We equip cement laboratories with automatic sample lines, where people still carry crucibles between furnace, balance and press.
We need a six-axis industrial robot arm with its own floor stand and a crucible gripper to take over that work.

1. Volume: 800 a year. Duty: day and night.
2. Reach: 1.45 m from the upright axis to the wrist centre. Stations stand all round, on benches 900 mm high. The forearm must also swing over the top to a station behind, without turning the base.
3. Payload: 6 kg at the tool flange, gripper included, with its centre up to 100 mm ahead of the flange and 80 mm off its axis. Tool face to ISO 9409-1-40-4-M6.
4. Speed, each axis moved alone: at least 130°/s on the three main axes and 280°/s on the three wrist axes.
5. It returns to a taught place within 0.3 mm, from any side.
6. The gripper centres round crucibles 30 to 45 mm across, weighing up to 0.3 kg filled. Air is at 6 bar.
7. Cement dust lies everywhere: IP54. No motor or sensor lead may cross a moving joint on the outside; only the gripper's own lines may.
8. If power fails, every axis holds. To free a trapped person, each axis can be released by hand on its own, but not by brushing against the control.
9. If the controller fails at full speed, the three main axes still stop mechanically, just past their working range.
10. The stand is bolted to a concrete floor, within 900 × 800 mm. Robot, stand and gripper together weigh at most 400 kg.
11. It plugs into our control cabinet, which has six 230 V servo drives, 24 V and an RS-485 line, through a 40-pole power plug and M23 six-pole plugs.
12. Any motor can be changed on site without separating the arm's joints.

**Design reasoning**

## What the benches ask of the arm

Reach is greatest at shoulder height, so the shoulder belongs level with the benches. The shoulder lies 486.5 mm above the robot's foot; a 425 mm stand brings it to 911.5 mm. The reach splits into 150 mm of shoulder offset, 700 mm of lower arm and 600 mm of upper arm.

The worst static load is the arm stretched level. With estimated masses, the shoulder carries 6 kg at 1.465 m, 10 kg of forearm and wrist at 1.15 m, 25 kg of elbow at 0.7 m and 12 kg of lower arm at 0.35 m: about 410 N m. The elbow carries about 90 N m. At the wrist, the payload's centre lies 183 mm from axis 5, which makes 10.8 N m, and 80 mm from axis 6, which makes 4.7 N m.

## One arm on the right, four motors on the elbow

The forearm must swing over the top. The elbow's rear end, which reaches about 180 mm behind its axis, then swings down past the lower arm. A lower arm in the middle would be hit, so it stands on the right, beside the elbow.

A parallel link with the elbow motor at the shoulder would take 3.2 kg off the elbow, only 22 N m at the shoulder. But it passes a dead centre in the 310° that the elbow turns. The motor therefore rides on the elbow.

The wrist's motors sit there too. In the wrist their leads would have to cross axis 4. Instead, two coaxial shafts run through the arm tube to spur and bevel gears in the fork.

## A hole through every main joint

Leads must cross joints 1 to 3 inside. A planetary reducer in line with its motor fills the axis and forces the leads outside. I use two spur stages on parallel shafts, with the final wheel on a hollow axle: 60 mm bore on axes 1 and 2, 40 mm on axis 3. The harness passes through and takes each turn as twist, tied on both sides. A hollow cycloidal reducer would also pass it, and remains the fallback if the gears show too much play.

Each axle runs in two preloaded taper roller bearings. On axes 1 and 2, twelve M10 screws on an 80 mm circle, at about 33 kN each, hold 12 × 33 kN × 0.15 × 40 mm = 2,380 N m by friction, 1.5 times the drive's peak. Three dowels back them. On the aluminium arm the heads bear on a steel ring.

## Teeth that close their own play

With straight teeth, 0.14 mm of extra centre distance gives 2 × 0.14 × tan 20° = 0.10 mm of play at a 131 mm radius, or 1.1 mm at full reach. That fails the 0.3 mm.

So the last stages of axes 1 to 4 have tapered teeth, and a spring slides the pinion until both flanks bear. On axes 1 and 2 the flanks lean by 1° and the pinion floats 3 mm each way. The rated tooth load of 4.3 kN pushes back with 4.3 kN × tan 1° = 75 N; the spring gives 155 N at mid float and about 113 N at its weakest. At the peak, friction locks the wedge.

The first stage keeps 0.1 mm of play, which is 0.16 mm at full reach. Gears are 16MnCr5, hobbed and case-hardened. The flanks stay unground, and I estimate 1,650 MPa on them at peak torque, above the 1,500 MPa or so that case-hardened flanks endure. How often the arm may pull that hard must be worked out before release: a point for the life test too.

## Torque, axis by axis

All figures are at the joint, after 3% loss a stage.

- Axis 1: 1.8 kW motor, 105:1, 563 N m rated and 1,582 peak. The stretched arm has about 60 kg m², so it reaches 150°/s in 0.1 s.
- Axis 2: the same drive, against 410 N m. No balancer is needed.
- Axis 3: 750 W, 82:1, 186 N m against 90.
- Axis 4: 200 W, 56:1, 33 N m against 11.
- Axis 5: 200 W, 28:1, 16 N m against 11.
- Axis 6: 200 W, 42.5:1, 12 N m against 5. The drive could give more, but is limited to 12 N m rated and 20 peak to spare the small 16:24 bevel pair.

The lower arm is a box with 8 mm walls. Beside its hatch, the shoulder's peak torque bends it to about 24 MPa.

## Iron below, aluminium above

Base, frame and gear covers 1 and 2 are iron. An aluminium case grows about 0.07 mm more than steel gears over 144 mm and 40 K; iron avoids that where the load is highest. Lower arm, elbow and fork are A356, because their weight hangs on the shoulder. Of the castings out there only the arm tube is ductile iron, since a seal's lip runs on it. The elbow's gears see 0.05 mm of that growth, and their float takes it up.

These pieces are sand-cast. The lower arm's hollow is far longer than its openings, and the frame's oil gallery runs lengthwise over a bearing rib; a die couldn't draw such cores. In each piece, a gear train's bearing seats are cut in one set-up. Axles and shafts are turned, and their seats ground. Plates are laser-cut.

## Stopping a runaway

Axis 1 must cover a full circle, so a fixed stop would cost it the pin's own width. A pin on the base meets a dog that swings over between two lugs, which puts the stop 2° past ±180°. The drive's peak puts 1,582 / 0.187 = 8.5 kN on the pin, or about 555 MPa in its 22 mm shank, which tempered 42CrMo4 holds, as it yields at 750 MPa. A run-in bends it, and it is renewed.

On axis 2 a lug on the arm runs between two polyurethane pads. On axis 3 a lug meets one polyurethane ring from either side.

All six motors have spring brakes. Axis 2's holds 14.5 × 105 = 1,520 N m. Six buttons at the rear release them singly, with 24 V from the cabinet; each is sunk 5 mm in a 14 mm well, where a brushing arm can't press it.

## Gripper and stand

A bought parallel gripper closes with 45 N. Its fingers have facing vees of about 130°, which centre 28 to 50 mm. With a friction of 0.1 they hold 4 × 24.8 N × 0.1 = 9.9 N, about 1 kg. A filled crucible thus bears 9.9 / 0.3 − 9.8 = 23 m/s² upward; the shoulder can exceed that, so the controller must limit it. Its hoses run in a conduit from a valve on the elbow, with loops for axes 4 and 6.

The stand is a 20 mm plate on six welded 80 mm tubes. Standing loose it would resist about 360 × 9.81 × 0.345 = 1,220 N m, less than the shoulder's peak, so it gets six M16 anchors. Their pull when the arm runs into a stop has to be calculated for your concrete.

## Building and opening it

Gear trains 1 and 2 go into the frame, then the base goes on from below. Elbow, forearm and wrist are built aside, joined to the lower arm and hung on axle 2. Motors 1 and 2, harness, covers and oil follow.

The elbow's four motors come out through its open left side, in the order 3, 4, 6, 5. The oil is drained first, and the arm is propped, since the brake leaves with its motor.

## Check against the brief

1. Volume suits these processes. Day and night duty: to be tested, above all gear flanks and twisting leads. First, gear and bearing life and the motors' heat, with four in the closed elbow, need calculating for your cycle.
2. Reach: met, 1,450 mm, with ±180° at the base and −245° to +65° at the elbow. Over the top: met, since at −245° on an upright lower arm the forearm points backward and 65° down.
3. Payload and tool face: met on static torque at every axis.
4. Speed: met. 130°/s needs at most 2,277 rpm and 280°/s at most 2,622 rpm, from 3,000 rpm motors. Axis 6's top setting of 460°/s needs 3,258 rpm, which the motor's maker must confirm. The wrist axes are coupled, so combined moves run slower.
5. Return within 0.3 mm, from any side: missed at full stretch, by estimate. Axis 1's first-stage play is 0.19 mm at the crucible, and when the wrist is turned so that axis 5 stands upright, its play of about 0.45 mrad adds 0.13 mm. Flexing comes on top; the hatch softens the lower arm in twist. If a place is always approached from the same side, the play drops out. To meet it from any side, motor 1 must swing toward its step wheel at assembly, as the wrist's motors do: half the first-stage play leaves 0.19 / 2 + 0.13 = 0.23 mm. Whether the flexing fits into the rest has to be measured.
6. Crucibles: met for size, 28 to 50 mm. Grip on hot, dusty crucibles: to be tested.
7. Leads cross the joints inside: met. IP54: to be tested.
8. Holding: met; the brakes of axes 3 to 6 hold 494, 73, 37 and 55 N m against 90, 11, 11 and 5. Release by hand: met after a stop, but missed in a power cut, since a brake needs 24 V to lift; the cabinet's 24 V must have a backup. A released shoulder sinks under its own weight and must be supported. So that it can't drop on the person being freed, relays must short the windings of motors 2 and 3 while their brakes are lifted by hand with the drives cut off; the sinking speed has to be measured.
9. Mechanical stops: fitted 2° past the range; run-in at full speed to be tested.
10. Floor space: met, 805 × 690 mm of 900 × 800. Mass: met by estimate, 360 kg of 400.
11. Cabinet: met for the plugs, with 30 of the 40 poles used and at most five of six in each M23. Please confirm the pin layout, and that your drives give axes 1 and 2 their 6 A, and 6 × 16 / 5.7 = 17 A at peak.
12. Motor change: met, with the oil drained.

The model that follows doesn't yet contain the changes for closer return and for a gentle descent. Both hold up its release, as do the life calculations under point 1. So does the backup in your cabinet, without which nobody can be freed in a power cut.

design.py (build123d, millimetres) builds the pieces and their assembly, and ends with product, the parts list, where each made piece names the folder of its shop programs. Its other words: bodies: what moves as one, the first standing still; joins: how the copies of a body hold; joints: a tree, each at 0 in the pose drawn; stops: copies that meet at the end of a range; couples: gears, screws, belts and cables; followers: pushed along until they touch; order: each copy with the way it comes from, and how far; show: about six seconds of the product at work; stands: false if it is held, hung or bolted down; mounted: what a wall, door or bench holds; pushed: stays until it is moved on; yearly: how many are made in a year; spec: the ratings, loads, sizes and flows of such a product; drives: what moves each axis; tools: tool points with their payload; harnesses: wires and cables with their ends, holds and runs, cut to length; tolerances: datums, sizes and fits that matter, by piece. Part 1 of 5:

FILE: design.py
"""Six-axis industrial arm, 1.45 m reach and 6 kg payload, on its pedestal, with a crucible gripper.

Each link has X forward, Y to the robot's left and Z up. A cast outline is a list of circles (u, v, radius)
with a band drawn round them; (u, v) is (y, z) across X, (x, z) across Y and (x, y) across Z.
"""
import math
from collections import defaultdict, namedtuple
from contextlib import contextmanager
from functools import cache

from build123d import *


# ---------------------------------------------------------------- kinds of size
Gear = namedtuple("Gear", "module teeth shift")
Turned = namedtuple("Turned", "start outside inside edge mouth", defaults=((), 0.5, 0.3))  # steps are (diameter, end); bore 0 is solid; chamfers outside and inside
Cut = namedtuple("Cut", "kind way level spots steps")  # the tool comes from way; steps are (diameter, depth under level)
Keyway = namedtuple("Keyway", "key shaft middle")
Motor = namedtuple("Motor", "flange plate body spigot nose circle screw shaft reach socket stator brake cap length")
FIT = "fit"  # marks a step that is bored to size and has a lead-in
LEAD_IN, SPOT_FACE = 0.5, 2
PITCH = {3: 0.5, 4: 0.7, 5: 0.8, 6: 1, 8: 1.25, 10: 1.5, 12: 1.5, 16: 2}  # M12 is the oil plugs' fine thread
CLEARANCE = {3: 3.4, 4: 4.5, 5: 5.5, 6: 6.6, 8: 9, 10: 11, 16: 18}
CENTRE = [(0, 0)]


def polar(radius, angle, centre=(0, 0)):
    return centre[0] + radius * math.cos(math.radians(angle)), centre[1] + radius * math.sin(math.radians(angle))


def ring(radius, angles, centre=(0, 0)):
    return [polar(radius, angle, centre) for angle in angles]


def corners(u0, u1, v0, v1, radius):
    return [(u, v, radius) for u in (u0 + radius, u1 - radius) for v in (v0 + radius, v1 - radius)]


def grid(us, vs):
    return [(u, v) for u in us for v in vs]


def bored(way, level, spots, *steps):
    return Cut("bore", way, level, spots, steps)


def bearing_seat(diameter, depth):
    """The step of a bore that holds a bearing's outer ring: N7."""
    return diameter - (0.02 if diameter > 50 else 0.01), depth, FIT


def tight_seat(diameter, depth):
    """The seat of a drawn needle cup, or of a taper cup in aluminium, which grows when warm: P7 to R7."""
    return diameter - (0.04 if diameter > 50 else 0.03), depth, FIT


def drilled(way, level, spots, diameter, depth):
    return Cut("drill", way, level, spots, [(diameter, depth)])


def tapped(way, level, spots, size, depth):
    return Cut("tap", way, level, spots, [(size, depth), (size - PITCH[size], depth + 2 * PITCH[size])])


def reamed(way, level, spots, diameter, depth, beyond=1):
    return Cut("ream", way, level, spots, [(diameter, depth), (diameter - (0.25 if diameter > 13 else 0.2), depth + beyond)])


def mark(way, level, spot):
    """A witness mark; it lines up with its mate on the next link at the axis's zero."""
    return drilled(way, level, [spot], 3, 1.5)


def tip(gear):
    return gear.module * (gear.teeth + 2 + 2 * gear.shift)


def topped(gear):
    return tip(gear) - 2 * TOPPING * gear.module


def centres(pinion, wheel):
    return pinion.module * (pinion.teeth + wheel.teeth) / 2


def pair(module, pinion, wheel, shift=0.4):
    return Gear(module, pinion, shift), Gear(module, wheel, -shift)


# ---------------------------------------------------------------- axes
PEDESTAL_HEIGHT = 425
SHOULDER = (150, 486.5)
LOWER_ARM, UPPER_ARM, WRIST_TO_FLANGE = 700, 600, 65
POSE = (0, -2, -70, 0, 75, 0)
RANGES = ((-180, 180), (-90, 120), (-245, 65), (-200, 200), (-115, 115), (-400, 400))
SPEEDS = (150, 160, 170, 320, 400, 460)
DIAGONALS = (45, 135, 225, 315)
DOWEL, DOWEL_LENGTH, DOWEL_DEPTH = 6, 16, 8.5
DIAMOND_LAND, DIAMOND_PLAY, DIAMOND_FLANK = {6: 1, 16: 2}, 0.04, 30  # a diamond pin's lands by its diameter, their play, and the lean of its flats
DIAMOND_PRESS = 0.02  # its shank is p6
GASKET, GASKET_SHEET = 1, 1.2  # as squeezed, and as cut
SHIM = 0.5  # picked from a set to preload the bearings of axes 1, 2, 3 and 5 and to close the wrist's bevel meshes
ZERO_PIN, ZERO_LUG, ZERO_DEPTH = 6, 10, 6  # a gauge pin passes through a lug of one link into the next at the zero of axes 1 to 3
OVERRUN = 2  # degrees from the end of the controller's range to the mechanical stop of axes 1 to 3
DAMPER, DAMPER_PIN = (20, 65, 20), Turned(-25, [(18.04, 0), (20, 20), (24, 22)], edge=0.8)  # the stop of axis 3
BLEND, SMALL_BLEND = 6, 3

# ---------------------------------------------------------------- gearing: tooth counts
BACKLASH = 0.04  # off each gear with parallel flanks, in modules
# The teeth of the last stages of axes 1 to 4 are wedges: each flank leans by TAPER, and a spring slides the pinion along until both flanks bear.
# That takes up 0.14 of centre distance each way. The hob allows for the mean growth in the quench, and the pinions are sorted by tooth thickness and paired with their wheels,
# so that each starts within a third of its float from the middle; run-out and a warm case need 0.08, and the rest is left for wear.
TAPER, ROLL_TAPER, FLOAT, ROLL_FLOAT = 1, 1.5, 3, 2  # degrees; how far a pinion shaft can slide each way
PINION_RELIEF, WHEEL_RELIEF = 1.8, 0.7  # modules long: at the thick end the flanks fall away again, so that its edge bears no load
TOPPING = 0.25  # modules off the tips of those pinions, so that their thin ends keep a land
# The spur meshes of axes 5 and 6 are closed at assembly: a picked shim sets each secondary gear's wedge teeth, and each motor is swung toward its wheel.
WRIST_TAPER, GEAR_SHIM, MOTOR_SWUNG = 1.75, (10.1, 16, 1), 0.1  # the shim may be 0 to 2 thick
MAIN_FIRST, MAIN_LAST = pair(1.25, 14, 146), pair(2, 13, 131)
ELBOW_FIRST, ELBOW_LAST = pair(1, 12, 108), pair(1.5, 13, 119)
ROLL_FIRST, ROLL_LAST = pair(1, 12, 80), pair(1, 14, 118)
WRIST_FIRST, WRIST_SPUR = pair(1, 12, 102), pair(1, 48, 32, 0)
TURN_SPUR = pair(1, 48, 32, -0.8)  # shifted, so that axis 5's secondary gear passes the turn gear as the wrist goes on
WRIST_BEVEL, FLANGE_BEVEL = pair(1.25, 12, 60), pair(1.5, 16, 24, 0.35)
LAYOUT = {1: (147, 245), 2: (-68, -85), 3: (216, 120), 4: (-30, -68)}  # bearing of the pinion shaft from the axis, and of the motor from that shaft
WRIST_MOTOR_ANGLE = {5: -77, 6: 77}
SHAFT_1 = polar(centres(*MAIN_LAST), LAYOUT[1][0])
SHAFT_2 = polar(centres(*MAIN_LAST), LAYOUT[2][0], SHOULDER)
SHAFT_3 = polar(centres(*ELBOW_LAST), LAYOUT[3][0])
SHAFT_4 = polar(centres(*ROLL_LAST), LAYOUT[4][0])
MOTOR_1 = polar(centres(*MAIN_FIRST), LAYOUT[1][1], SHAFT_1)
MOTOR_2 = polar(centres(*MAIN_FIRST), LAYOUT[2][1], SHAFT_2)
MOTOR_3 = polar(centres(*ELBOW_FIRST), LAYOUT[3][1], SHAFT_3)
MOTOR_4 = polar(centres(*ROLL_FIRST), LAYOUT[4][1], SHAFT_4)
MOTOR_5, MOTOR_6 = ring(centres(*WRIST_FIRST) - MOTOR_SWUNG, WRIST_MOTOR_ANGLE.values())
WRIST_MOTORS = [MOTOR_4, MOTOR_5, MOTOR_6]
SECONDARY = centres(*WRIST_SPUR)
SPRUNG_END, FREE_END = 2, 1.5  # how far the pinion shafts of axes 1 to 3 stand out of their needle bearings
SPRING_FITTED, BUTTON_HEAD = 17, 3
SPRING_POCKET = SPRUNG_END + BUTTON_HEAD + SPRING_FITTED

# ---------------------------------------------------------------- motors: stator and brake end so far behind the flange; cap is the resolver cap's size across
MAIN_MOTOR = Motor(flange=106, plate=11, body=92, spigot=80, nose=15, circle=120, screw=8, shaft=24, reach=54, socket=15, stator=112, brake=144, cap=74, length=197)
ELBOW_MOTOR = Motor(flange=80, plate=8, body=78, spigot=70, nose=6, circle=90, screw=5, shaft=16, reach=15, socket=10, stator=88, brake=120, cap=60, length=145)
WRIST_MOTOR = Motor(flange=60, plate=7, body=58, spigot=50, nose=6, circle=70, screw=4, shaft=16, reach=15, socket=10, stator=56, brake=86, cap=46, length=108)
MOTOR_1_FACE, MOTOR_2_FACE, MOTOR_3_FACE, MOTOR_WALL = 308, -14, -9, 137
MOTOR_3_TURN, MOTOR_3_PAD = 30, ELBOW_MOTOR._replace(circle=84)
MOTOR_PLUGS, MOTOR_PLUG_SEAT, MOTOR_PLUG_NOSE, MOTOR_GLAND = (96, 172), 46, 42, 12  # power and resolver plug of a main motor
MOTOR_SOCKETS = {"power": (13, (14, 10, 9)), "resolver": (-13, (16, 7, 6))}  # in the cap of a small motor


def motor_screws(motor, centre=(0, 0), turn=0):
    return ring(motor.circle / 2, [angle + turn for angle in DIAGONALS], centre)


# ---------------------------------------------------------------- pedestal
TOP_FRONT, TOP_REAR, TOP_HALF, TOP_THICK = 298, -490, 246, 20
TOP_NOTCH, TOP_NOTCH_HALF = 18, 150
TOP_HAND_HOLE = 230  # the base's bottom plate comes off through it
LEG, LEG_WALL, LEG_X, LEG_Y = 80, 4, (235, -85, -405), 195
RAIL, RAIL_WALL, RAIL_Z = 40, 3, -300
FOOT, FOOT_THICK, FOOT_Y = (160, 200), 15, 245
FOOT_HOLES = [(-45, 76), (-58, 12)]
LEG_LENGTH = PEDESTAL_HEIGHT - TOP_THICK - FOOT_THICK
TOP_BUSH, BUSH_SEAT, BUSH = (238, 176), 22, Turned(-12, [(22.04, 0), (40, 2)], [(14, 2)])

# ---------------------------------------------------------------- base
BASE_RADIUS, BASE_RIM, BASE_FRONT, BASE_REAR = 242, 82, 277, -368
BASE_DOME = [(0, 70), (208, 70), (208, 76), (196, 80), (192, 90), (166, 96), (162, 101), (92, 120), (88, 129), (0, 129)]  # radius, height
BASE_GUTTER, BASE_HUB = 212, 129
BASE_SKIRT = corners(-250, 10, -240, 240, 12)
BASE_BOX_TOP, BASE_BOX_FRONT = 160, -150
BASE_BOX = corners(-168, 168, 0, BASE_BOX_TOP, 8)
BASE_CHEEK, CHEEK_Y = [(-156, 8, 8), (-156, 138, 8), (-215, 136, 10), (-335, 30, 8), (-335, 8, 8)], (176, 241)
CHEEK_ROOM = [(-168, -10, 8), (-168, 116, 8), (-218, 116, 8), (-322, 16, 8), (-322, -10, 8)]
BASE_TOE = corners(-366, -300, 0, 32, 5)
BASE_BOLTS, BOLT_SEAT, BOLT_POCKET = [(242, 0), (-112, 212), (-112, -212)], 42, 34
BASE_DOWELS, BASE_DOWEL = grid([-80], (-200, 200)), (16, 32)  # they locate the robot on its pedestal
BASE_CHAMBER, BASE_CEILING = 92, 93
BASE_ROOM, BASE_TUNNEL = corners(-148, 148, 18, 142, 12), corners(-70, 70, 14, 72, 15)
BASE_ROOM_FRONT = -170
BASE_HOLLOW = [(102, 0), (229, 0), (226, 62), (190, 66), (180, 80), (108, 102), (102, 96)]  # the open underside
BASE_RIBS, BASE_WALL = (0, 50, 100, -50, -100), 10
POST, HORN, BASE_POST = 5, 22, (-152, 30)  # a cast bar with a horn that the harness is tied to
CLAMP_POST, BASE_CLAMP, BASE_CLAMP_SEAT = 8, (-72, 16), 54
# The stop pin holds the drive's peak torque. A run-in at full speed bends its shank by 10 degrees, at 22 kN, and it is then renewed.
STOP_PIN_AT, STOP_PIN_SEAT, STOP_PIN, STOP_PIN_TOP, STOP_PIN_FLARE = (187, 0), 91, 22, 83, 10
STOP_FOOT, STOP_FOOT_LENGTH, STOP_COLUMN, STOP_RELIEF = 32, 82, 34, 12  # its foot bears only deep in the base's solid iron
ZERO_1 = (-256, -36)
RIM_BOLTS, RIM_HOLES = grid([-12], (-224, 224)), grid((42, -62), (-221, 221))
BASE_PAD_AT, BASE_PAD_SEAT = (-184, 208), 149
AXLE_1_END, AXLE_2_END, AXLE_3_END, AXLE_SPIGOT = 125, -141, -112, 4
# Each axle's screws, class 10.9, stand in three groups with a dowel between. Tightened to 55 N m (M10) and 30 N m (M8), they hold 1.5 times
# the peak torque by friction, and the dowels alone would carry it too. On the aluminium arm their heads bear on a steel ring
AXLE_GAPS, AXLE_CLASS, CLAMP_RING = (0, 120, 240), "10.9", 5
AXLE_BORE, AXLE_CIRCLE, AXLE_PIN, AXLE_RING = 60, 40, (10, 24), 100
ELBOW_AXLE_BORE, ELBOW_AXLE_CIRCLE, ELBOW_AXLE_PIN, ELBOW_AXLE_RING = 40, 27.5, (8, 24), 72
AXLE_BOLTS, AXLE_DOWELS = ring(AXLE_CIRCLE, [gap + angle for gap in AXLE_GAPS for angle in (21, 47, 73, 99)]), ring(AXLE_CIRCLE, AXLE_GAPS)
ELBOW_AXLE_BOLTS, ELBOW_AXLE_DOWELS = ring(ELBOW_AXLE_CIRCLE, [gap + angle for gap in AXLE_GAPS for angle in (28, 60, 92)]), ring(ELBOW_AXLE_CIRCLE, AXLE_GAPS)
AXLE_PIN_DEPTH = AXLE_PIN[1] / 2 + 0.5
BASE_EARTH, BASE_EARTH_SEAT = (95, 26), -320
BOTTOM_PLATE, BOTTOM_THICK, BOTTOM_SEAT, BOTTOM_SCREWS = 216, 3, 7, ring(101, (0, 50, -50, 135, -135))
BASE_BOX_HOLES = grid([BASE_REAR + 10], (-150, 150))  # for a user's cable bracket
PANEL_SCREWS = grid((-158, 158), (30, 130)) + grid((-55, 55), (9.5, 150.5))
BASE_CUTS = [
    bored("-Z", 0, CENTRE, (BOTTOM_PLATE + 2, BOTTOM_SEAT)),
    tapped("-Z", BOTTOM_SEAT, BOTTOM_SCREWS, 5, 11),
    tapped("-Z", BASE_CLAMP_SEAT, [BASE_CLAMP], 5, 11),
    bored("-Z", BASE_CEILING, AXLE_BOLTS, (17, SPOT_FACE)),
    bored("+Z", BASE_HUB, CENTRE, (100, AXLE_SPIGOT, FIT), (AXLE_BORE, 37)),
    drilled("+Z", AXLE_1_END, AXLE_BOLTS, CLEARANCE[10], 31),
    reamed("+Z", AXLE_1_END, AXLE_DOWELS, AXLE_PIN[0], AXLE_1_END - BASE_CEILING + 1),
    bored("+Z", BOLT_SEAT + SPOT_FACE, BASE_BOLTS, (36, SPOT_FACE)),
    drilled("-Z", 0, BASE_BOLTS, CLEARANCE[16], BOLT_SEAT + 3),
    bored("+Z", STOP_PIN_SEAT + 5, [STOP_PIN_AT], (STOP_FOOT + 3, STOP_RELIEF + 5), (STOP_FOOT, STOP_FOOT_LENGTH + 5, FIT)),
    reamed("-Z", 0, BASE_DOWELS, BASE_DOWEL[0], BASE_DOWEL[1] / 2 + 1),
    reamed("+Z", BASE_BOX_TOP, [ZERO_1], ZERO_PIN, ZERO_DEPTH),
    tapped("+Z", BASE_RIM, RIM_BOLTS, 16, 26),
    tapped("+Z", BASE_RIM, RIM_HOLES, 8, 14),
    tapped("+Z", BASE_BOX_TOP, BASE_BOX_HOLES, 8, 14),
    tapped("+Z", BASE_PAD_SEAT, [BASE_PAD_AT], 6, 14),
    tapped("-X", BASE_REAR, PANEL_SCREWS, 5, 11),
    tapped("-X", BASE_EARTH_SEAT, [BASE_EARTH], 4, 9),
]

# ---------------------------------------------------------------- frame
DECK_CENTRE, DECK_SPLIT, DECK_TOP, DECK_STEP = (-18, 12), 193, 282, 303
DECK = [(*DECK_CENTRE, 170), (*SHAFT_1, 114), (-212, 45, 35), (-212, -55, 35)]
DECK_PAD = corners(-243, -60, -82, 84, 22)
DECK_ROOM, DECK_CEILING, DECK_VAULT = [(-8, 5, 144), (*SHAFT_1, 97), (-195, -30, 32)], 251, 270
DECK_RIB = [(0, 0, 68), (*SHAFT_1, 22)]  # holds the upper bearings
CASE_RADIUS, CASE_SPLIT, CASE_FACE, CASE_FLOOR = 168, -102, -35, -32
CASE = [(*SHOULDER, CASE_RADIUS), (*SHAFT_2, 114)]
CASE_CROWN = (-10, -62)  # where the crowned side ends, and by how much its outline has shrunk there
CASE_ROOM = [(*SHOULDER, 148), (*SHAFT_2, 97)]
TOWER_REAR, TOWER_FRONT = -87, 136
TOWER = ([(*SHOULDER, 92), (TOWER_REAR + 42, 385, 42), (TOWER_REAR + 17, 303, 17), (60, 303, 17)], [(-60, 303, 17), (TOWER_FRONT - 17, 303, 17), (TOWER_FRONT - 17, 410, 17)])
TOWER_BACK, TOWER_FACE, TOWER_WALL, TOWER_FLOOR = -72, 94, 9, 297
TOWER_SCREWS = ring(83, (48, 122, -38), SHOULDER) + [(18, 478), (-62, 412), (-76, 305), (126, 300), (127, 358)]
TOWER_CLAMPS = [((16, 352), 16), ((104, 408), 60)]  # place and seat of the cable clamps
TOWER_COVER_THICK, TOWER_STUDS, TOWER_CAP = 7, ring(55, (27, 147, 267), SHOULDER), (-2, 340, 36)
LEAD_HOLE, LEAD_HOLE_1, LEAD_HOLE_2 = 25, (-25, 362), (62, 324)
EYE, EYE_Y, EYE_HOLE = [(4, 606, 34), (70, 610, 25), (10, 520, 22)], (-54, -36), 36
CASE_PAD = [(66, 650, 6), (40, 600, 6), (130, 640, 6), (84, 655, 6)]
PAD_HALF = MAIN_MOTOR.flange / 2 + 1
MOTOR_1_PAD, MOTOR_2_PAD = [corners(u - PAD_HALF, u + PAD_HALF, v - PAD_HALF, v + PAD_HALF, 8) for u, v in (MOTOR_1, MOTOR_2)]
WINDOW_1, WINDOW_2 = 60, 44  # the motor pinions pass through them
DIP_SCREW = (-160, 60)  # shuts the hole through which the oil's level is gauged
FILL_PLUG, DRAIN_PLUG, DRAIN_FACE = (-208, 62), (-12, 222), 190
# Gear case 1 is filled to 23 under the filler's seat, which covers the rollers of the upper bearings. Their pockets vent through a cored gallery
# into the air dome under the pad, and that through the breather plug
OIL_DOME, OIL_DOME_TOP = [corners(-221, -81, 40, 74, 11), corners(-110, -82, -71, 60, 11)], 291
OIL_GALLERY, OIL_GALLERY_Z = [(0, 0, 6), (*SHAFT_1, 6)], (274, 283)
COVER_1_SCREWS = ring(161, (62, 28, -6, -40, -74, -108), DECK_CENTRE) + ring(105.5, (92, 128, 164), SHAFT_1) + [(-238, -10), (-222, -78), (-145, -112), (-58, 178)]
COVER_1_DOWELS = ring(161, [45], DECK_CENTRE) + [(-237, 28)]
COVER_2_SCREWS = ring(158, (0, 37, 74, 111, 148, 185, 222), SHOULDER) + ring(105.5, (0, -50, -120), SHAFT_2) + [(309, 420), (63, 352)]
COVER_2_DOWELS = ring(158, [122], SHOULDER) + ring(105.5, [-25], SHAFT_2)
COVER_1_THICK, COVER_2_THICK, COVER_HUB_RADIUS = 12, 10, 84
PLUG_BOSS, PLUG_BOSS_HEIGHT, PLUG_RING = 12, 5, (12.2, 17, 1.5)
# Gear case 2 is filled to the level plug, sunk in the cover's hub, which puts the lowest rollers and both seal lips in oil
COVER_2_LEVEL, COVER_2_WELL, COVER_2_DRAIN = polar(95, 200, SHOULDER), 32, polar(86, -90, SHAFT_2)
COVER_2_PLUGS, COVER_2_PLUG_SEAT = [COVER_2_LEVEL, COVER_2_DRAIN], CASE_SPLIT - COVER_2_THICK - PLUG_BOSS_HEIGHT
COVER_2_TAB, COVER_2_HUB = [(*spot, 4) for spot in ring(162, (42, 50), SHOULDER)], -90
# Axis 1 turns a little more than once round, so the stop pin meets a dog that swings over between two lugs under gear cover 1
DOG_AT, DOG_LENGTH, DOG_HALF, DOG_THICK, DOG_SLEEVE = (-135, 0), 58, 12, 15, (8.4, 12, 17)
DOG_BORE, DOG_LUG_AT, DOG_LUG, DOG_LUG_HEIGHT = 12.2, 38, 12, 17
PIN_FROM_DOG = Vector(polar(STOP_PIN_AT[0], OVERRUN, DOG_AT))
DOG_SWING = math.degrees(math.atan2(PIN_FROM_DOG.Y, PIN_FROM_DOG.X) + math.asin((DOG_HALF + STOP_PIN / 2) / PIN_FROM_DOG.length))
DOG_LUGS = [polar(DOG_HALF + DOG_LUG, 180 + side * (DOG_SWING + 90), polar(DOG_LUG_AT, 180 + side * DOG_SWING, DOG_AT)) for side in (1, -1)]
# A lug on the lower arm runs between two pads of polyurethane, 95 Shore A, each backed by a block on gear cover 2
# The stretched arm at full speed (200 J) squeezes a pad by a third, with 30 kN. Places are (out along the lug's flank, away from it).
STOP_LUG_HALF, STOP_LUG_END = 9, -119  # degrees; y
STOP_LUG = [(*polar(3, 90 + side * (STOP_LUG_HALF - 90), polar(reach, 90 + side * STOP_LUG_HALF)), 3) for reach in (110, 152) for side in (1, -1)]
STOP_PAD, STOP_PAD_AT, STOP_PAD_SEAT, STOP_PAD_HOLES, STOP_PAD_SINK = (50, 42, 24), 134, -116, grid((-13, 13), [11]), 2
STOP_FLANKS = {side: 90 - limit - side * (OVERRUN + STOP_LUG_HALF) for limit, side in zip(RANGES[1], (-1, 1))}
STOP_BLOCK, STOP_BLOCK_END = [(87, 47, 5), (154, 47, 5), (143, 63, 5), (76, 63, 5)], -139
STOP_BED = [(100, 4, 4), (155, 4, 4), (154, 44, 4), (90, 44, 4)]


def at_stop(side, spots):
    """Spots or circles at one of axis 2's stops, as they lie on the frame."""
    return [(*polar(away, STOP_FLANKS[side] - side * 90, polar(out, STOP_FLANKS[side], SHOULDER)), *radius) for out, away, *radius in spots]


STOP_PAD_SCREWS = [spot for side in STOP_FLANKS for spot in at_stop(side, [(STOP_PAD_AT + u, STOP_PAD[1] / 2 + v) for u, v in STOP_PAD_HOLES])]
MAIN_NEEDLE_SEAT = (tight_seat(26, 16), (21, 16 + SPRING_POCKET))  # needle bearing, then the pocket of button and spring
MAIN_NEEDLE_END = ((34, 4), tight_seat(26, 20), (21, 20 + FREE_END + FLOAT))  # room for the pinion, needle bearing, room for the shaft's end
FRAME_CUTS = [
    bored("-Z", DECK_CEILING, CENTRE, (114, 8), bearing_seat(110, 29), (100, 42, FIT), (84, 47)),
    bored("-Z", DECK_CEILING, [SHAFT_1], *MAIN_NEEDLE_SEAT),
    tapped("-Z", DECK_SPLIT, COVER_1_SCREWS, 6, 16),
    reamed("-Z", DECK_SPLIT, COVER_1_DOWELS, DOWEL, DOWEL_DEPTH),
    bored("-Y", CASE_FLOOR, [SHOULDER], (114, 25), bearing_seat(110, 46), (100, 59, FIT), (84, 63)),
    bored("-Y", CASE_FLOOR, [SHAFT_2], *MAIN_NEEDLE_END),
    tapped("-Y", CASE_SPLIT, COVER_2_SCREWS, 6, 18),
    reamed("-Y", CASE_SPLIT, COVER_2_DOWELS, DOWEL, DOWEL_DEPTH),
    bored("+Z", MOTOR_1_FACE, [MOTOR_1], (MAIN_MOTOR.spigot, 17, FIT)),
    tapped("+Z", MOTOR_1_FACE, motor_screws(MAIN_MOTOR, MOTOR_1), 8, 17),
    bored("+Z", DECK_STEP, [FILL_PLUG], (26, SPOT_FACE)),
    tapped("+Z", DECK_STEP - SPOT_FACE, [FILL_PLUG], 12, 14),
    bored("+Z", DECK_STEP, [DIP_SCREW], (18, SPOT_FACE)),
    tapped("+Z", DECK_STEP - SPOT_FACE, [DIP_SCREW], 8, 16),
    bored("+Y", MOTOR_2_FACE, [MOTOR_2], (MAIN_MOTOR.spigot, 17, FIT)),
    tapped("+Y", MOTOR_2_FACE, motor_screws(MAIN_MOTOR, MOTOR_2), 8, 16),
    tapped("+Y", TOWER_FACE, TOWER_SCREWS, 5, 11),
    *[tapped("+Y", level, [at], 5, 11) for at, level in TOWER_CLAMPS],
    bored("+Y", DRAIN_FACE, [DRAIN_PLUG], (18, SPOT_FACE)),
    tapped("+Y", DRAIN_FACE - SPOT_FACE, [DRAIN_PLUG], 12, 20),
]
TOWER_COVER_CUTS = [drilled("-Y", TOWER_FACE + GASKET, TOWER_SCREWS, CLEARANCE[5], TOWER_COVER_THICK + 1)]
COVER_1_CUTS = [
    bored("+Z", DECK_SPLIT, CENTRE, (144, 19), bearing_seat(140, 45 + SHIM), (120, 58, FIT), (104, 62)),
    bored("+Z", DECK_SPLIT, [SHAFT_1], *MAIN_NEEDLE_END),
    drilled("+Z", DECK_SPLIT, COVER_1_SCREWS, CLEARANCE[6], COVER_1_THICK + 1),
    reamed("+Z", DECK_SPLIT, COVER_1_DOWELS, DOWEL, COVER_1_THICK + 1),
    reamed("+Z", DECK_SPLIT, [ZERO_1], ZERO_PIN, COVER_1_THICK + 1),
    tapped("+Z", DECK_SPLIT, [DOG_AT], 8, COVER_1_THICK + 3),
    bored("-Z", DECK_SPLIT - COVER_1_THICK, COVER_1_SCREWS, (12, 1)),
    bored("-Z", DECK_SPLIT - COVER_1_THICK, [DOG_AT], (18, 1)),
]
ZERO_2, COVER_2_FACE = (0, -80), AXLE_2_END + AXLE_SPIGOT + 3
COVER_2_ZERO = (SHOULDER[0], SHOULDER[1] + ZERO_2[1])
COVER_2_CUTS = [
    bored("+Y", COVER_2_HUB, [SHOULDER], bearing_seat(140, 28 + SHIM), (120, 41, FIT), (104, 45)),
    bored("+Y", COVER_2_HUB, [SHAFT_2], *MAIN_NEEDLE_SEAT),
    drilled("+Y", CASE_SPLIT, COVER_2_SCREWS, CLEARANCE[6], COVER_2_THICK + 1),
    reamed("+Y", CASE_SPLIT, COVER_2_DOWELS, DOWEL, COVER_2_THICK + 1),
    bored("-Y", CASE_SPLIT - COVER_2_THICK, COVER_2_SCREWS, (12, 1)),
    bored("-Y", COVER_2_FACE, [COVER_2_LEVEL], (COVER_2_WELL, COVER_2_PLUG_SEAT - COVER_2_FACE)),
    bored("-Y", COVER_2_PLUG_SEAT - SPOT_FACE, [COVER_2_DRAIN], (18, SPOT_FACE)),
    tapped("-Y", COVER_2_PLUG_SEAT, COVER_2_PLUGS, 12, 17),
    tapped("-Y", STOP_PAD_SEAT, STOP_PAD_SCREWS, 5, 9.5),
    reamed("-Y", COVER_2_FACE, [COVER_2_ZERO], ZERO_PIN, ZERO_DEPTH),
]

# ---------------------------------------------------------------- lower arm
ARM_ROWS = [(0, -236, -146, 60), (190, -240, -141, 62), (350, -215, -129, 58), (520, -192, -119, 52), (700, -188, -120, 47)]  # z, outer y, inner y, half depth
ARM_WALL, ARM_CORNER, ARM_RIDGE = 8, 13, 4
ARM_BEAD = (6, 1.5)  # width and height of the fettling strip on the ridge
ELBOW = (0, LOWER_ARM)
LOW_HUB_RADIUS, LOW_HUB_OUT, LOW_HUB_IN, LOW_HUB_MOUTH = 70, -248, AXLE_2_END + AXLE_SPIGOT, 104
TOP_HUB_RADIUS, TOP_HUB_OUT, TOP_HUB_IN, TOP_HUB_MOUTH = 57, -208, AXLE_3_END + AXLE_SPIGOT, 80
LOW_HUB_FLOOR, TOP_HUB_FLOOR = -158, -130
LOW_CAP_SCREWS, TOP_CAP_SCREWS, HUB_COVER_THICK = ring(57.5, DIAGONALS), ring(45.5, DIAGONALS), 2
ARM_POSTS = [(-214, 100, -HORN), (-164, 422, HORN)]
# A hatch in the outer side lies over the harness's upper tie
HATCH, HATCH_AT, HATCH_SLANT, HATCH_RIM = corners(-26, 26, -60, 60, 12), (0, -206, 435), 7.5, 13
HATCH_SCREWS = grid((-32, 32), (-44, 0, 44)) + grid([0], (-66, 66))
ARM_DISCS = [((0, 350, 42), -123), ((28, 192, 13), -136)]
BUFFER, BUFFER_AT, BUFFER_SEAT = (48, 58, 12), (-155, 573), 55
ARM_BOLT_AT, ARM_BOLT_SEAT = (-66, 168), -150
ARM_EARTH, EARTH_POST = AXLE_DOWELS[0], 20  # in the clamp ring, which lies on the arm's bare face
ZERO_3, ZERO_THICK = (-66, 0), 11
ELBOW_LUG, ELBOW_LUG_END = (122, -18, 16), -110
LUG_ROOT, LUG_ROOT_Z = -50, (-36, 8)  # inside the shell a block ties the lug to the gear case and the front wall
# The elbow's lug runs round from one side of a damper on the lower arm's inner face to its other side
LUG_ARM, LUG_ANGLE = math.hypot(*ELBOW_LUG[:2]), math.degrees(math.atan2(ELBOW_LUG[1], ELBOW_LUG[0]))
LUG_TO_DAMPER = 180 - OVERRUN - (RANGES[2][1] - RANGES[2][0]) / 2
LUG_ALONG, LUG_ASIDE = polar(LUG_ARM, LUG_TO_DAMPER)
DAMPER_ARM = LUG_ALONG + math.sqrt((ELBOW_LUG[2] + DAMPER[1] / 2) ** 2 - LUG_ASIDE ** 2)
DAMPER_3, DAMPER_3_SEAT = polar(DAMPER_ARM, LUG_ANGLE + 180 - sum(RANGES[2]) / 2, ELBOW), -117
DAMPER_BOSS = [(DAMPER_3[0] - back, DAMPER_3[1], 18) for back in (0, 10)]  # it runs into the arm's rear wall
ARM_ZEROS = {LOW_HUB_IN: ZERO_2, TOP_HUB_IN: (ZERO_3[0], LOWER_ARM)}
ARM_CUTS = [
    bored("+Y", DAMPER_3_SEAT + SPOT_FACE, [DAMPER_3], (DAMPER[1] + 3, SPOT_FACE), (18, SPOT_FACE + 1 - DAMPER_PIN.start, FIT)),
    *[reamed("+Y", level, [spot], ZERO_PIN, ZERO_THICK + 1) for level, spot in ARM_ZEROS.items()],
    bored("+Y", LOW_HUB_IN, CENTRE, (100, AXLE_SPIGOT, FIT), (AXLE_BORE, 22)),
    drilled("+Y", AXLE_2_END, AXLE_BOLTS, CLEARANCE[10], 18),
    reamed("+Y", AXLE_2_END, AXLE_DOWELS, AXLE_PIN[0], 17),
    bored("+Y", TOP_HUB_IN, [ELBOW], (70, AXLE_SPIGOT, FIT), (ELBOW_AXLE_BORE, 23)),
    drilled("+Y", AXLE_3_END, [(u, LOWER_ARM + v) for u, v in ELBOW_AXLE_BOLTS], CLEARANCE[8], 19),
    reamed("+Y", AXLE_3_END, [(u, LOWER_ARM + v) for u, v in ELBOW_AXLE_DOWELS], ELBOW_AXLE_PIN[0], 18),
    tapped("+Y", ARM_BOLT_SEAT, [ARM_BOLT_AT], 8, 19),
    bored("-Y", LOW_HUB_FLOOR, CENTRE, (AXLE_RING + 2, SPOT_FACE)),
    bored("-Y", TOP_HUB_FLOOR, [ELBOW], (ELBOW_AXLE_RING + 2, SPOT_FACE)),
    tapped("-Y", LOW_HUB_OUT, LOW_CAP_SCREWS, 4, 10),
    tapped("-Y", TOP_HUB_OUT, [(u, LOWER_ARM + v) for u, v in TOP_CAP_SCREWS], 4, 10),
    tapped("+H", 0, HATCH_SCREWS, 4, 12),
    tapped("+X", BUFFER_SEAT, [BUFFER_AT], 6, 16),
]

# ---------------------------------------------------------------- elbow
ELBOW_SIDE = [(126, 84, 20), (0, 0, 108), (-95, 18, 85), (-80, -58, 72), (80, -110, 20), (126, -105, 20)]
ELBOW_SECTION = [(0, 0, 77), (-22, 70, 42), (-12, -122, 12), (200, 100, 12), (200, -122, 12)]
ELBOW_PLAN = [(-125, -12, 56), (-172, 200, 12), (200, 200, 12), (200, -75, 12), (-60, -70, 12)]
ELBOW_RIGHT, ELBOW_LEFT, ELBOW_WALL = -80, 124, 5
BULGE, BULGE_FACE = [(-12, 42, 18), (-12, -110, 18), (-80, -58, 70), (-127, 10, 50)], 168
BULGE_SECTION = [(30, -120, 12), (118, -120, 12), (160, -62, 12), (160, 80, 12), (30, 80, 12)]
SEAM_Y, SEAM_SLANT, SEAM_SEAT = 66, 18, 8
SEAM_SCREWS = [(112, -118), (12, -122), (-100, -120), (-181, 12), (-95, 95), (12, 99), (112, 96)]
ELBOW_BOSS = 6.5  # radius of the screw bosses inside the shell, slim so that they freeze with it
FRONT_WALL, ELBOW_FRONT = 140, 150
CASE_3_ROOM, CASE_3_WALL = [(0, 0, 93), (*SHAFT_3, 58), (*MOTOR_3, 40)], 12
CASE_3_SPLIT, CASE_3_FLOOR, CASE_3_BACK, COVER_3_THICK, COVER_3_FACE = -69, -24, -18, 8, -105.5
COVER_3_SCREWS = ring(99, (-60, -20, 20, 60, 100)) + ring(64, (-150, -95), SHAFT_3) + ring(46, [160], MOTOR_3) + [(-88, 62)]
COVER_3_DOWELS = ring(99, [40]) + ring(64, [-122], SHAFT_3)
COVER_3_PLUGS, COVER_3_PLUG_SEAT = [polar(26, 100, MOTOR_3), polar(44, -110, SHAFT_3)], CASE_3_SPLIT - COVER_3_THICK - PLUG_BOSS_HEIGHT
BELLY_RIBS, BELLY = [corners(66, 84, -12, 80, 5), corners(-74, -60, -10, 30, 5)], -132
BELLY_BEAD = [(75, 74, 4), (-67, 24, 4)]  # joins the two ribs beside the seam
TOP_PADS, TOP_PAD_SEAT = [(40, 25), (110, 25)], 112
ELBOW_POST, ELBOW_HORN, ELBOW_BRIDGE = (-24, 33), (-11, 0), 36
BOX_SCREWS, BOX_SEAT = grid((90, 122), (-42, 2)), 131
COIL_SCREWS, COIL_SEAT = [(-30, 25), (-30, -35)], 171
LAMP_AT, LAMP_SEAT = (-72, 142), 116
ROLL_CASE = [(0, 0, 76), (*MOTOR_5, 34), (*MOTOR_6, 34), (*SHAFT_4, 52), (*MOTOR_4, 36)]
ROLL_ROOM = [(0, 0, 62.5), (*MOTOR_5, 24), (*MOTOR_6, 24), (*SHAFT_4, 44), (*MOTOR_4, 26)]
ROLL_FLOOR, ROLL_FACE, ROLL_SEAT, TUBE_SEAM = 214, 224, 204, 314
ROLL_RECESS = 1.5  # room for the floating pinion ahead of its needle bearing
ROLL_SCREWS = ring(69.5, (120, 180, 240)) + [(50, 50), (78, 13), (41, -91)]
ROLL_DOWELS = ring(69.5, [150]) + [(64, 32)]
NECK = [(0, 220), (68, 220), (60, 232), (57, 245), (52, TUBE_SEAM), (0, TUBE_SEAM)]  # radius, x
HUMP = [(*SHAFT_4, 14), (*polar(40, LAYOUT[4][0]), 19)]
# Each wrist motor swings on a dowel in one corner hole of its flange, and three screws clamp it from the dry side, in blind holes
PIVOT, PIVOT_CORNERS = (5, 12), {MOTOR_4: 225, MOTOR_5: 135, MOTOR_6: 225}
WRIST_MOTOR_PIVOTS = [polar(WRIST_MOTOR.circle / 2, corner, at) for at, corner in PIVOT_CORNERS.items()]
WRIST_MOTOR_SCREWS = [ring(WRIST_MOTOR.circle / 2, range(corner + 90, corner + 360, 90), at) for at, corner in PIVOT_CORNERS.items()]
WRIST_MOTOR_PAD, WRIST_MOTOR_BORE, MOTOR_WASHER = WRIST_MOTOR.circle / 2 + 5, WRIST_MOTOR.spigot + 0.6, (4.3, 8, 0.5)
FLANGE_O_RING = (53, 1.5)  # in the face of a wrist motor's flange
OIL_WAY, OIL_PORT = polar(50, LAYOUT[4][0]), (250, 272, 7)  # the plug's drilling ends in a cored port (from, to, half width), and a second one leads on to the gear room
LEVEL_PLUG, LEVEL_PLUG_SEAT = (180, -24), -79
ELBOW_CUTS = [
    bored("-Y", CASE_3_FLOOR, CENTRE, tight_seat(80, 15), (70, 25, FIT), (58, 31)),
    bored("-Y", CASE_3_FLOOR, [SHAFT_3], tight_seat(20, 12), (19, 12 + SPRING_POCKET)),
    tapped("-Y", CASE_3_SPLIT, COVER_3_SCREWS, 5, 12),
    reamed("-Y", CASE_3_SPLIT, COVER_3_DOWELS, DOWEL, DOWEL_DEPTH),
    bored("+Y", MOTOR_3_FACE, [MOTOR_3], (ELBOW_MOTOR.spigot, 17, FIT)),
    tapped("+Y", MOTOR_3_FACE, motor_screws(ELBOW_MOTOR, MOTOR_3, MOTOR_3_TURN), 5, 11),
    bored("+X", ELBOW_FRONT, WRIST_MOTORS, (WRIST_MOTOR_BORE, 17)),
    bored("+X", ELBOW_FRONT, [SHAFT_4], tight_seat(14, 10), (10.5, 9 + ROLL_FLOAT)),
    *[tapped("-X", MOTOR_WALL, spots, WRIST_MOTOR.screw, 8) for spots in WRIST_MOTOR_SCREWS],
    reamed("-X", MOTOR_WALL, WRIST_MOTOR_PIVOTS, PIVOT[0], PIVOT[1] / 2 + 1, beyond=0.4),
    tapped("+X", ELBOW_FRONT, ROLL_SCREWS, 6, 16),
    reamed("+X", ELBOW_FRONT, ROLL_DOWELS, DOWEL, 14),
    tapped("+Z", TOP_PAD_SEAT, TOP_PADS, 6, 12),
    tapped("+S", 0, SEAM_SCREWS, 5, 14),
]
COVER_3_CUTS = [
    bored("+Y", CASE_3_SPLIT, CENTRE, tight_seat(100, 22 + SHIM), (90, 34, FIT), (74, 38)),
    bored("+Y", CASE_3_SPLIT, [SHAFT_3], (26, 3), tight_seat(20, 15), (15, 15 + FREE_END + FLOAT)),
    drilled("+Y", CASE_3_SPLIT, COVER_3_SCREWS, CLEARANCE[5], COVER_3_THICK + 1),
    reamed("+Y", CASE_3_SPLIT, COVER_3_DOWELS, DOWEL, COVER_3_THICK + 1),
    bored("-Y", CASE_3_SPLIT - COVER_3_THICK, COVER_3_SCREWS, (10, 1)),
    bored("-Y", COVER_3_PLUG_SEAT - SPOT_FACE, COVER_3_PLUGS, (18, SPOT_FACE)),
    tapped("+Y", CASE_3_SPLIT, COVER_3_PLUGS, 12, 19),
    reamed("-Y", COVER_3_FACE, [ZERO_3], ZERO_PIN, ZERO_DEPTH),
]
USER_HOLE_AT = (45, 50)
ELBOW_COVER_CUTS = [
    drilled("-S", GASKET, SEAM_SCREWS, CLEARANCE[5], SEAM_SEAT),
    tapped("+Y", BOX_SEAT, BOX_SCREWS, 5, 9),
    tapped("+Y", COIL_SEAT, COIL_SCREWS, 5, 9),
    tapped("+Z", LAMP_SEAT, [LAMP_AT], 12, 14),
]
TUBE_HOUSING_CUTS = [
    bored("-X", ROLL_FLOOR, CENTRE, tight_seat(80, 17)),
    bored("-X", ROLL_FLOOR, [SHAFT_4], (18, ROLL_RECESS), tight_seat(14, ROLL_RECESS + 10), (12, ROLL_RECESS + 11 + BUTTON_HEAD + SPRING_FITTED)),
    drilled("-X", ROLL_FLOOR, [OIL_WAY], 10, OIL_PORT[0] - ROLL_FLOOR + 2),
    bored("-Y", LEVEL_PLUG_SEAT - SPOT_FACE, [LEVEL_PLUG], (18, SPOT_FACE)),
    tapped("-Y", LEVEL_PLUG_SEAT, [LEVEL_PLUG], 12, 29),
    drilled("-X", ELBOW_FRONT, ROLL_SCREWS, CLEARANCE[6], ROLL_SEAT - ELBOW_FRONT + 3),
    reamed("-X", ELBOW_FRONT, ROLL_DOWELS, DOWEL, DOWEL_DEPTH),
    bored("+X", ROLL_FACE, ROLL_SCREWS, (10.5, ROLL_FACE - ROLL_SEAT)),
    bored("+X", TUBE_SEAM, CENTRE, (90, 11, FIT), tight_seat(85, 29)),
    tapped("+X", TUBE_SEAM, [SHAFT_4], 12, 15),
    drilled("+X", TUBE_SEAM, [SHAFT_4], 10, TUBE_SEAM - OIL_PORT[1] + 2),
]

# ---------------------------------------------------------------- arm tube and wrist; the wrist's X counts from axis 5
FORK_REAR = -138
TUBE_END = UPPER_ARM + FORK_REAR
TUBE_SKIN = [(50, TUBE_SEAM + 1), (47, 428), (49, 436), (60, 447), (64, 454), (64, TUBE_END)]  # radius, x
TUBE_ROOM = [(14, 203), (19, 215), (21, 318), (43, 326), (41, 432), (36, 446), (14, 450)]
TUBE_JOURNAL = Turned(189, [(50, 201), (52.04, ROLL_FLOOR + 1), (55.02, 283), (60.02, 302), (70, TUBE_SEAM + 1)])  # both steps leave the lock nut 1 mm of travel
TUBE_THREAD, TUBE_RELIEF = (50, 1.5), (47.5, 198, 201)
DRIVE_BEARING_SEAT = bearing_seat(32, 7)
OUTER_SEAL, INNER_SEAL, EAR_SEAL = (22, 28, 4), (10, 14, 3), (35, 42, 4)  # round each drive shaft, and on both sides of axis 5
WRIST_O_RING, WRIST_GROOVE = (120, 1.5), (2, 1.15)  # bore and cord; width and depth of its groove in the tube's end
WRIST_SCREWS, WRIST_DOWELS, WRIST_SEAT = grid((-34, 34), (-42, 42)), [(0, 50), (0, -50)], -126
TUBE_CUTS = [tapped("+Z", TUBE_END, WRIST_SCREWS, 6, 10), reamed("+Z", TUBE_END, WRIST_DOWELS, DOWEL, DOWEL_DEPTH)]
# witness marks of axes 4, 5 and 6
TUBE_HOUSING_CUTS.append(mark("-Y", -52.5, (TUBE_SEAM - 4, 0)))
TUBE_CUTS.append(mark("-X", -TUBE_SKIN[0][0], (0, TUBE_SEAM + 5)))
FORK_MARK, TILT_MARK, SLEEVE_MARK, FLANGE_MARK = mark("-Z", -47, (0, -32)), mark("-Z", -42, (0, -23)), mark("-Y", -32.5, (0, 51.5)), mark("-Y", -25, (0, 60))
FORK_ROWS = [(FORK_REAR, 128, 128, 63), (-112, 128, 122, 54), (-60, 120, 102, 32), (0, 114, 92, 16)]  # x, width, height, corner
EAR_RADIUS, EAR_IN, EAR_OUT, FORK_THROAT = 47, 28, 58, -58
EAR_ROOT, THROAT_HALF = -50, 22  # the ears' inner faces are milled as far as a step that walls the pinion bearings
FORK_POCKET, FORK_POCKET_END = corners(24, 80, 31, 80, 5), -84
FORK_ROOM, FORK_FLOOR = [(0, 0, 32), (SECONDARY, 0, 19.5), (-SECONDARY, 0, 19.5)], -113
FORK_PAD, FORK_PAD_SEAT, FORK_PAD_HOLES = corners(-122, -64, -15, 15, 6), 61, [(-74, 0), (-104, 0)]
HOLDER, HOLDER_BORE, HOLDER_PITCH = (30, 46, 36), 24.5, 35
WRIST_HOLDER, WRIST_HOLDER_TURN, WRIST_HOLDER_SEAT = (-82, 0), 12, -65
WRIST_HOLDER_SCREWS = ring(HOLDER_PITCH / 2, (WRIST_HOLDER_TURN + 90, WRIST_HOLDER_TURN - 90), WRIST_HOLDER)
SECONDARIES = [(SECONDARY, 0), (-SECONDARY, 0)]
CIRCLIP, CIRCLIP_GROOVE, PINION_BEARING = (24, 1.2), (25.2, -111.3, -110), -51  # the needle bearing's front face
EAR_BEARING = 32.5  # its inner face

EAR_BORE = ((80, 18, FIT), bearing_seat(47, EAR_OUT - EAR_BEARING + SHIM), (EAR_SEAL[1], 33, FIT))
FORK_CUTS = [
    FORK_MARK,
    bored("-X", FORK_FLOOR, SECONDARIES, bearing_seat(24, 9), tight_seat(20, PINION_BEARING - FORK_FLOOR), (19, 86)),
    drilled("-X", FORK_REAR, WRIST_SCREWS, CLEARANCE[6], 15),
    reamed("-X", FORK_REAR, WRIST_DOWELS, DOWEL, DOWEL_DEPTH),
    bored("+Y", EAR_OUT, CENTRE, *EAR_BORE),
    bored("-Y", -EAR_OUT, CENTRE, *EAR_BORE),
    tapped("-Y", WRIST_HOLDER_SEAT, WRIST_HOLDER_SCREWS, 5, 12),
    tapped("-Z", -FORK_PAD_SEAT, FORK_PAD_HOLES, 6, 10),
]
TILT_HALF, TILT_NOSE = 27, 48
TILT_SIDE = [(0, 0, 42), (TILT_NOSE - 2, 30, 2), (TILT_NOSE - 2, -30, 2)]
TRUNNION_SCREWS, SLEEVE_SCREWS = ring(13.5, (60, 120, 240, 300)), ring(28.5, DIAGONALS)
TRUNNION_DOWELS, TRUNNION_DOWEL = ring(13.5, (90, 270)), (4, 10)  # they carry the torque of axis 5
TILT_CUTS = [
    TILT_MARK,
    bored("+X", TILT_NOSE, CENTRE, (46, 32, FIT), (45.5, 66)),
    tapped("+X", TILT_NOSE, SLEEVE_SCREWS, 3, 10),
    bored("+Y", TILT_HALF, CENTRE, (20, 2 * TILT_HALF + 3, FIT)),  # both trunnion seats
    tapped("+Y", TILT_HALF, TRUNNION_SCREWS, 4, 10),
    reamed("+Y", TILT_HALF, TRUNNION_DOWELS, TRUNNION_DOWEL[0], 5.5),
    bored("-Y", -TILT_HALF, CENTRE, (20, 2, FIT)),
    tapped("-Y", -TILT_HALF, TRUNNION_SCREWS, 4, 10),
]
WRIST_CAP = Turned(52, [(80.09, EAR_OUT), (84, 64.5), (42, 67)], [(77, 56), (0, 67)], 1)
WRIST_CAP_FACE, RIB, RIB_ROOT = 62, 2.5, 5.5  # the face is sunk on both sides of a rib: its half width, and its radius into the boss

# ---------------------------------------------------------------- shafts and wheels; a seat's odd hundredths are its press or play
KEY_3, KEY_4, KEY_5, KEY_5_LONG, KEY_6 = (3, 3, 8), (4, 4, 10), (5, 5, 10), (5, 5, 14), (6, 6, 12)  # DIN 6885 A: width, height, length
KEY_20, KEY_25, KEY_CORNER = (20, 12, 22), (25, 14, 32), 5.5  # DIN 6885 sections, cut to the wheels' widths, with rounded corners
KEY_PRESS = 0.02  # the seat in the shaft is P9
Wheel = namedtuple("Wheel", "gear shape teeth keyway cuts wedge", defaults=(None, (), None))  # teeth: from, to; wedge: where they have their nominal thickness, and the lean by which they thin toward +Z
Bevel = namedtuple("Bevel", "gear mate face front back bore key turn flats", defaults=[None])  # hubs are (diameter, distance from the apex)


def disc_wheel(gear, start, end, keyway, hub=(), taper=0, rear_hub=None):
    """The steps of a hub are (diameter, end), and a rear hub is (diameter, start)."""
    outside, back = [(tip(gear), end), *hub], start
    if rear_hub:
        outside, back = [(rear_hub[0], start), *outside], rear_hub[1]
    return Wheel(gear, Turned(back, outside, [(round(keyway.shaft), outside[-1][1])]), (start, end), keyway, wedge=((start + end) / 2, taper) if taper else None)


def socket_floor(motor):
    return motor.reach - 1.6 * motor.socket


def plug_pinion(gear, motor, pin, start, end):
    """The shank bottoms in the rotor's socket, and runs on at nearly the teeth's root diameter, without a shoulder."""
    shape = Turned(socket_floor(motor), [(motor.socket + 0.01, start), (tip(gear), end)])
    return Wheel(gear, shape, (start, end), cuts=[reamed("+X", motor.socket / 2 + 1, [(0, pin[1])], pin[0], motor.socket + 2)])


AXLE = Turned(0, [(99.97, 5), (100.02, 48), (110, 51.5), (100, 71), (94.1, 106), (90, 135), (80.02, 172)], [(AXLE_BORE, 172)], 1, 2)
AXLE_KEY = Keyway(KEY_25, 94, 88.5)
AXLE_CUTS = [tapped("-Z", 0, AXLE_BOLTS, 10, 24), reamed("-Z", 0, AXLE_DOWELS, AXLE_PIN[0], AXLE_PIN_DEPTH)]
AXLE_BEARINGS, AXLE_SEALS = (23, 155), (10, 168)  # their outer faces
MAIN_WHEEL = disc_wheel(MAIN_LAST[1], 71, 106, AXLE_KEY, taper=TAPER)  # its shrink fit alone holds 2900 N m
MAIN_SHAFT = Wheel(MAIN_LAST[0], Turned(0, [(20, 21.5), (22.04, 34), (topped(MAIN_LAST[0]), 76), (20, 97.5)]), (34, 76), Keyway(KEY_6, 22, 27.8), wedge=(55.5, TAPER))
MAIN_STEP_WHEEL = disc_wheel(MAIN_FIRST[1], 22, 34, MAIN_SHAFT.keyway)
MAIN_PIN, SMALL_PIN = (4, 39, 22), (3, 10, 14)  # coiled cross pin: diameter, place, length
MAIN_PINION = plug_pinion(MAIN_FIRST[0], MAIN_MOTOR, MAIN_PIN, 56, 77)
SHAFT_1_END, SHAFT_2_END, SHAFT_3_END = DECK_CEILING + 16 + SPRUNG_END, COVER_2_HUB - 16 - SPRUNG_END, CASE_3_FLOOR + 12 + SPRUNG_END  # the end beside the step wheel, where the spring pushes
Spring = namedtuple("Spring", "outer wire coils free")
# 155, 75 and 26 N at mid float hold the wedges shut to 1.7 times the rated torque or more; friction locks them through the peaks
SPRINGS = {"Preload spring": Spring(20, 2.2, 3, 28), "Elbow spring": Spring(18, 1.8, 4, 29), "Roll spring": Spring(11, 1, 4, 27)}
BUTTON_NOSE = 1  # it follows the shaft into the needle cup, so that the head stays off the cup's rim to the end of the float
BUTTON = Turned(0, [(13.6, BUTTON_NOSE), (18.8, BUTTON_HEAD), (14, BUTTON_HEAD + SPRING_FITTED - FLOAT)])  # its stem is the shaft's back stop
ROLL_BUTTON = Turned(0, [(9.6, BUTTON_NOSE), (11.8, BUTTON_HEAD), (8.8, BUTTON_HEAD + SPRING_FITTED - ROLL_FLOAT)])

ELBOW_AXLE = Turned(0, [(69.97, 5), (70.02, 41), (78, 46), (66.09, 70), (63, 86), (55.02, 116)], [(ELBOW_AXLE_BORE, 116)], 1, 2)
ELBOW_AXLE_KEY = Keyway(KEY_20, 66, 58)
ELBOW_AXLE_CUTS = [tapped("-Z", 0, ELBOW_AXLE_BOLTS, 8, 18), reamed("-Z", 0, ELBOW_AXLE_DOWELS, ELBOW_AXLE_PIN[0], AXLE_PIN_DEPTH)]
ELBOW_AXLE_BEARINGS, ELBOW_AXLE_SEALS = (21, 103), (9, 113)
ELBOW_WHEEL = disc_wheel(ELBOW_LAST[1], 46, 70, ELBOW_AXLE_KEY, taper=TAPER)
ELBOW_SHAFT = Wheel(ELBOW_LAST[0], Turned(0, [(14, 17.5), (16.04, 28), (topped(ELBOW_LAST[0]), 58), (14, 75.5)]), (28, 58), Keyway(KEY_5, 16, 22.8), wedge=(44, TAPER))
ELBOW_STEP_WHEEL = disc_wheel(ELBOW_FIRST[1], 18, 28, ELBOW_SHAFT.keyway)
SHORT_PINION = plug_pinion(WRIST_FIRST[0], WRIST_MOTOR, SMALL_PIN, 17, 30)
MIDDLE_PINION = plug_pinion(WRIST_FIRST[0], WRIST_MOTOR, SMALL_PIN, 30, 42)
LONG_PINION = plug_pinion(ROLL_FIRST[0], WRIST_MOTOR, SMALL_PIN, 41, 52)

TUBE_KEY = Keyway(KEY_5, 52, 207)
TUBE_BEARINGS = (231, 285)
ROLL_WHEEL = disc_wheel(ROLL_LAST[1], 200, 211, TUBE_KEY, [(64, ROLL_FLOOR)], taper=ROLL_TAPER)
ROLL_SHAFT = Wheel(ROLL_LAST[0], Turned(141, [(10, 152), (11.2, 178), (12.03, 188.5), (14.5, 198), (topped(ROLL_LAST[0]), 213), (10, 226.5)], edge=0.3),
                   (188.5, 213), Keyway(KEY_3, 12, 184), wedge=(205.5, -ROLL_TAPER))
ROLL_STEP_WHEEL = disc_wheel(ROLL_FIRST[1], 180.5, 186.5, ROLL_SHAFT.keyway, [(22, 188.5)])
LOCK_NUT = Turned(189, [(70, 200)], [(TUBE_THREAD[0], 200)], 1)  # sets the preload of the tube's bearings

END_PLAY = 0.2  # of the inner shaft, whose thrust washers run on the outer shaft's ends
OUTER_SHAFT = Turned(168 + END_PLAY, [(20.01, 196), (22, 206), (25, 440), (22, 455), (20.01, 473)], [(13.98, 182), (13, 463), (13.98, 473)], 0.3)
INNER_SHAFT = Turned(156, [(9.03, 166), (10, 186), (12, 459), (10, 475), (9.03, 485)], edge=0.3)
OUTER_KEYS = [Keyway(KEY_3, 20, 184.5), Keyway(KEY_3, 20, 467.5)]
INNER_KEYS = [Keyway(KEY_3, 9, 161), Keyway(KEY_3, 9, 480)]
TILT_WHEEL = disc_wheel(WRIST_FIRST[1], 168, 178, OUTER_KEYS[0], [(28, 188), (24, 189)])
TURN_WHEEL = disc_wheel(WRIST_FIRST[1], 156, 166, INNER_KEYS[0])
TILT_GEAR = disc_wheel(WRIST_SPUR[0], 463, 473, OUTER_KEYS[1], taper=WRIST_TAPER, rear_hub=(24, TUBE_END))  # the hub passes the wedge's thrust to the front bearing's inner ring
TURN_GEAR = disc_wheel(TURN_SPUR[0], 475, 485, INNER_KEYS[1], taper=WRIST_TAPER)
THRUST_WASHER = (10.2, 18, 2)

SECONDARY_SHAFT = Turned(-137, [(10.03, -115), (12.01, -104), (14, -50), (10.02, -40)], edge=0.3)
SECONDARY_KEY, SECONDARY_PIN = Keyway(KEY_3, 10, -126), -45
SECONDARY_CUTS = [reamed("+X", 6, [(0, SECONDARY_PIN)], SMALL_PIN[0], 12)]
SECONDARY_GEAR, FRONT_GEAR = [disc_wheel(gears[1], -10, -2, SECONDARY_KEY, [(18, 10)], way * WRIST_TAPER) for gears, way in ((WRIST_SPUR, -1), (TURN_SPUR, 1))]  # each enters its mesh thin end first
SECONDARY_TURN = 180 / WRIST_SPUR[1].teeth
WRIST_PINION = Bevel(*WRIST_BEVEL, 10, None, [(16, 50)], 10, None, -SECONDARY_TURN)
WRIST_CROWN = Bevel(*WRIST_BEVEL[::-1], 10, (19, 3), [(73, 14)], 12, KEY_4, 0)
CROWN_PULLER = [tapped("+Z", WRIST_CROWN.back[0][1], ring(21, (90, 270)), 5, 8)]
FLANGE_PINION = Bevel(*FLANGE_BEVEL, 6.5, None, [(18, 21)], 9.5, None, 180 / FLANGE_BEVEL[0].teeth, 8.5)  # too small for a keyway: four flats drive it, with a tooth over each corner
FLANGE_CROWN = Bevel(*FLANGE_BEVEL[::-1], 6.5, (21, 9.5), [(32, 16.5), (29, 18), (25.01, 27)], 14, KEY_5_LONG, 0)  # its hub carries the rear bearing
BEVEL_PLAY = 0.005  # off each lapped bevel gear, as shimmed
TRUNNION_FACE, CROWN_SEAT = 42, 42.5
TRUNNION_BODY = [(19.96, TILT_HALF), (35.01, 39.5), (39, TRUNNION_FACE)]
DRIVE_TRUNNION = Turned(24, TRUNNION_BODY + [(17, CROWN_SEAT), (12.03, 54)], [(15.99, 29), (12, 31), (0, 54)])
CROSS_COLLAR, COLLAR_WASHER = (18, 23), (13.2, 19, 1)  # the thrust of both bevel gears on the cross shaft passes through these into the hollow trunnion
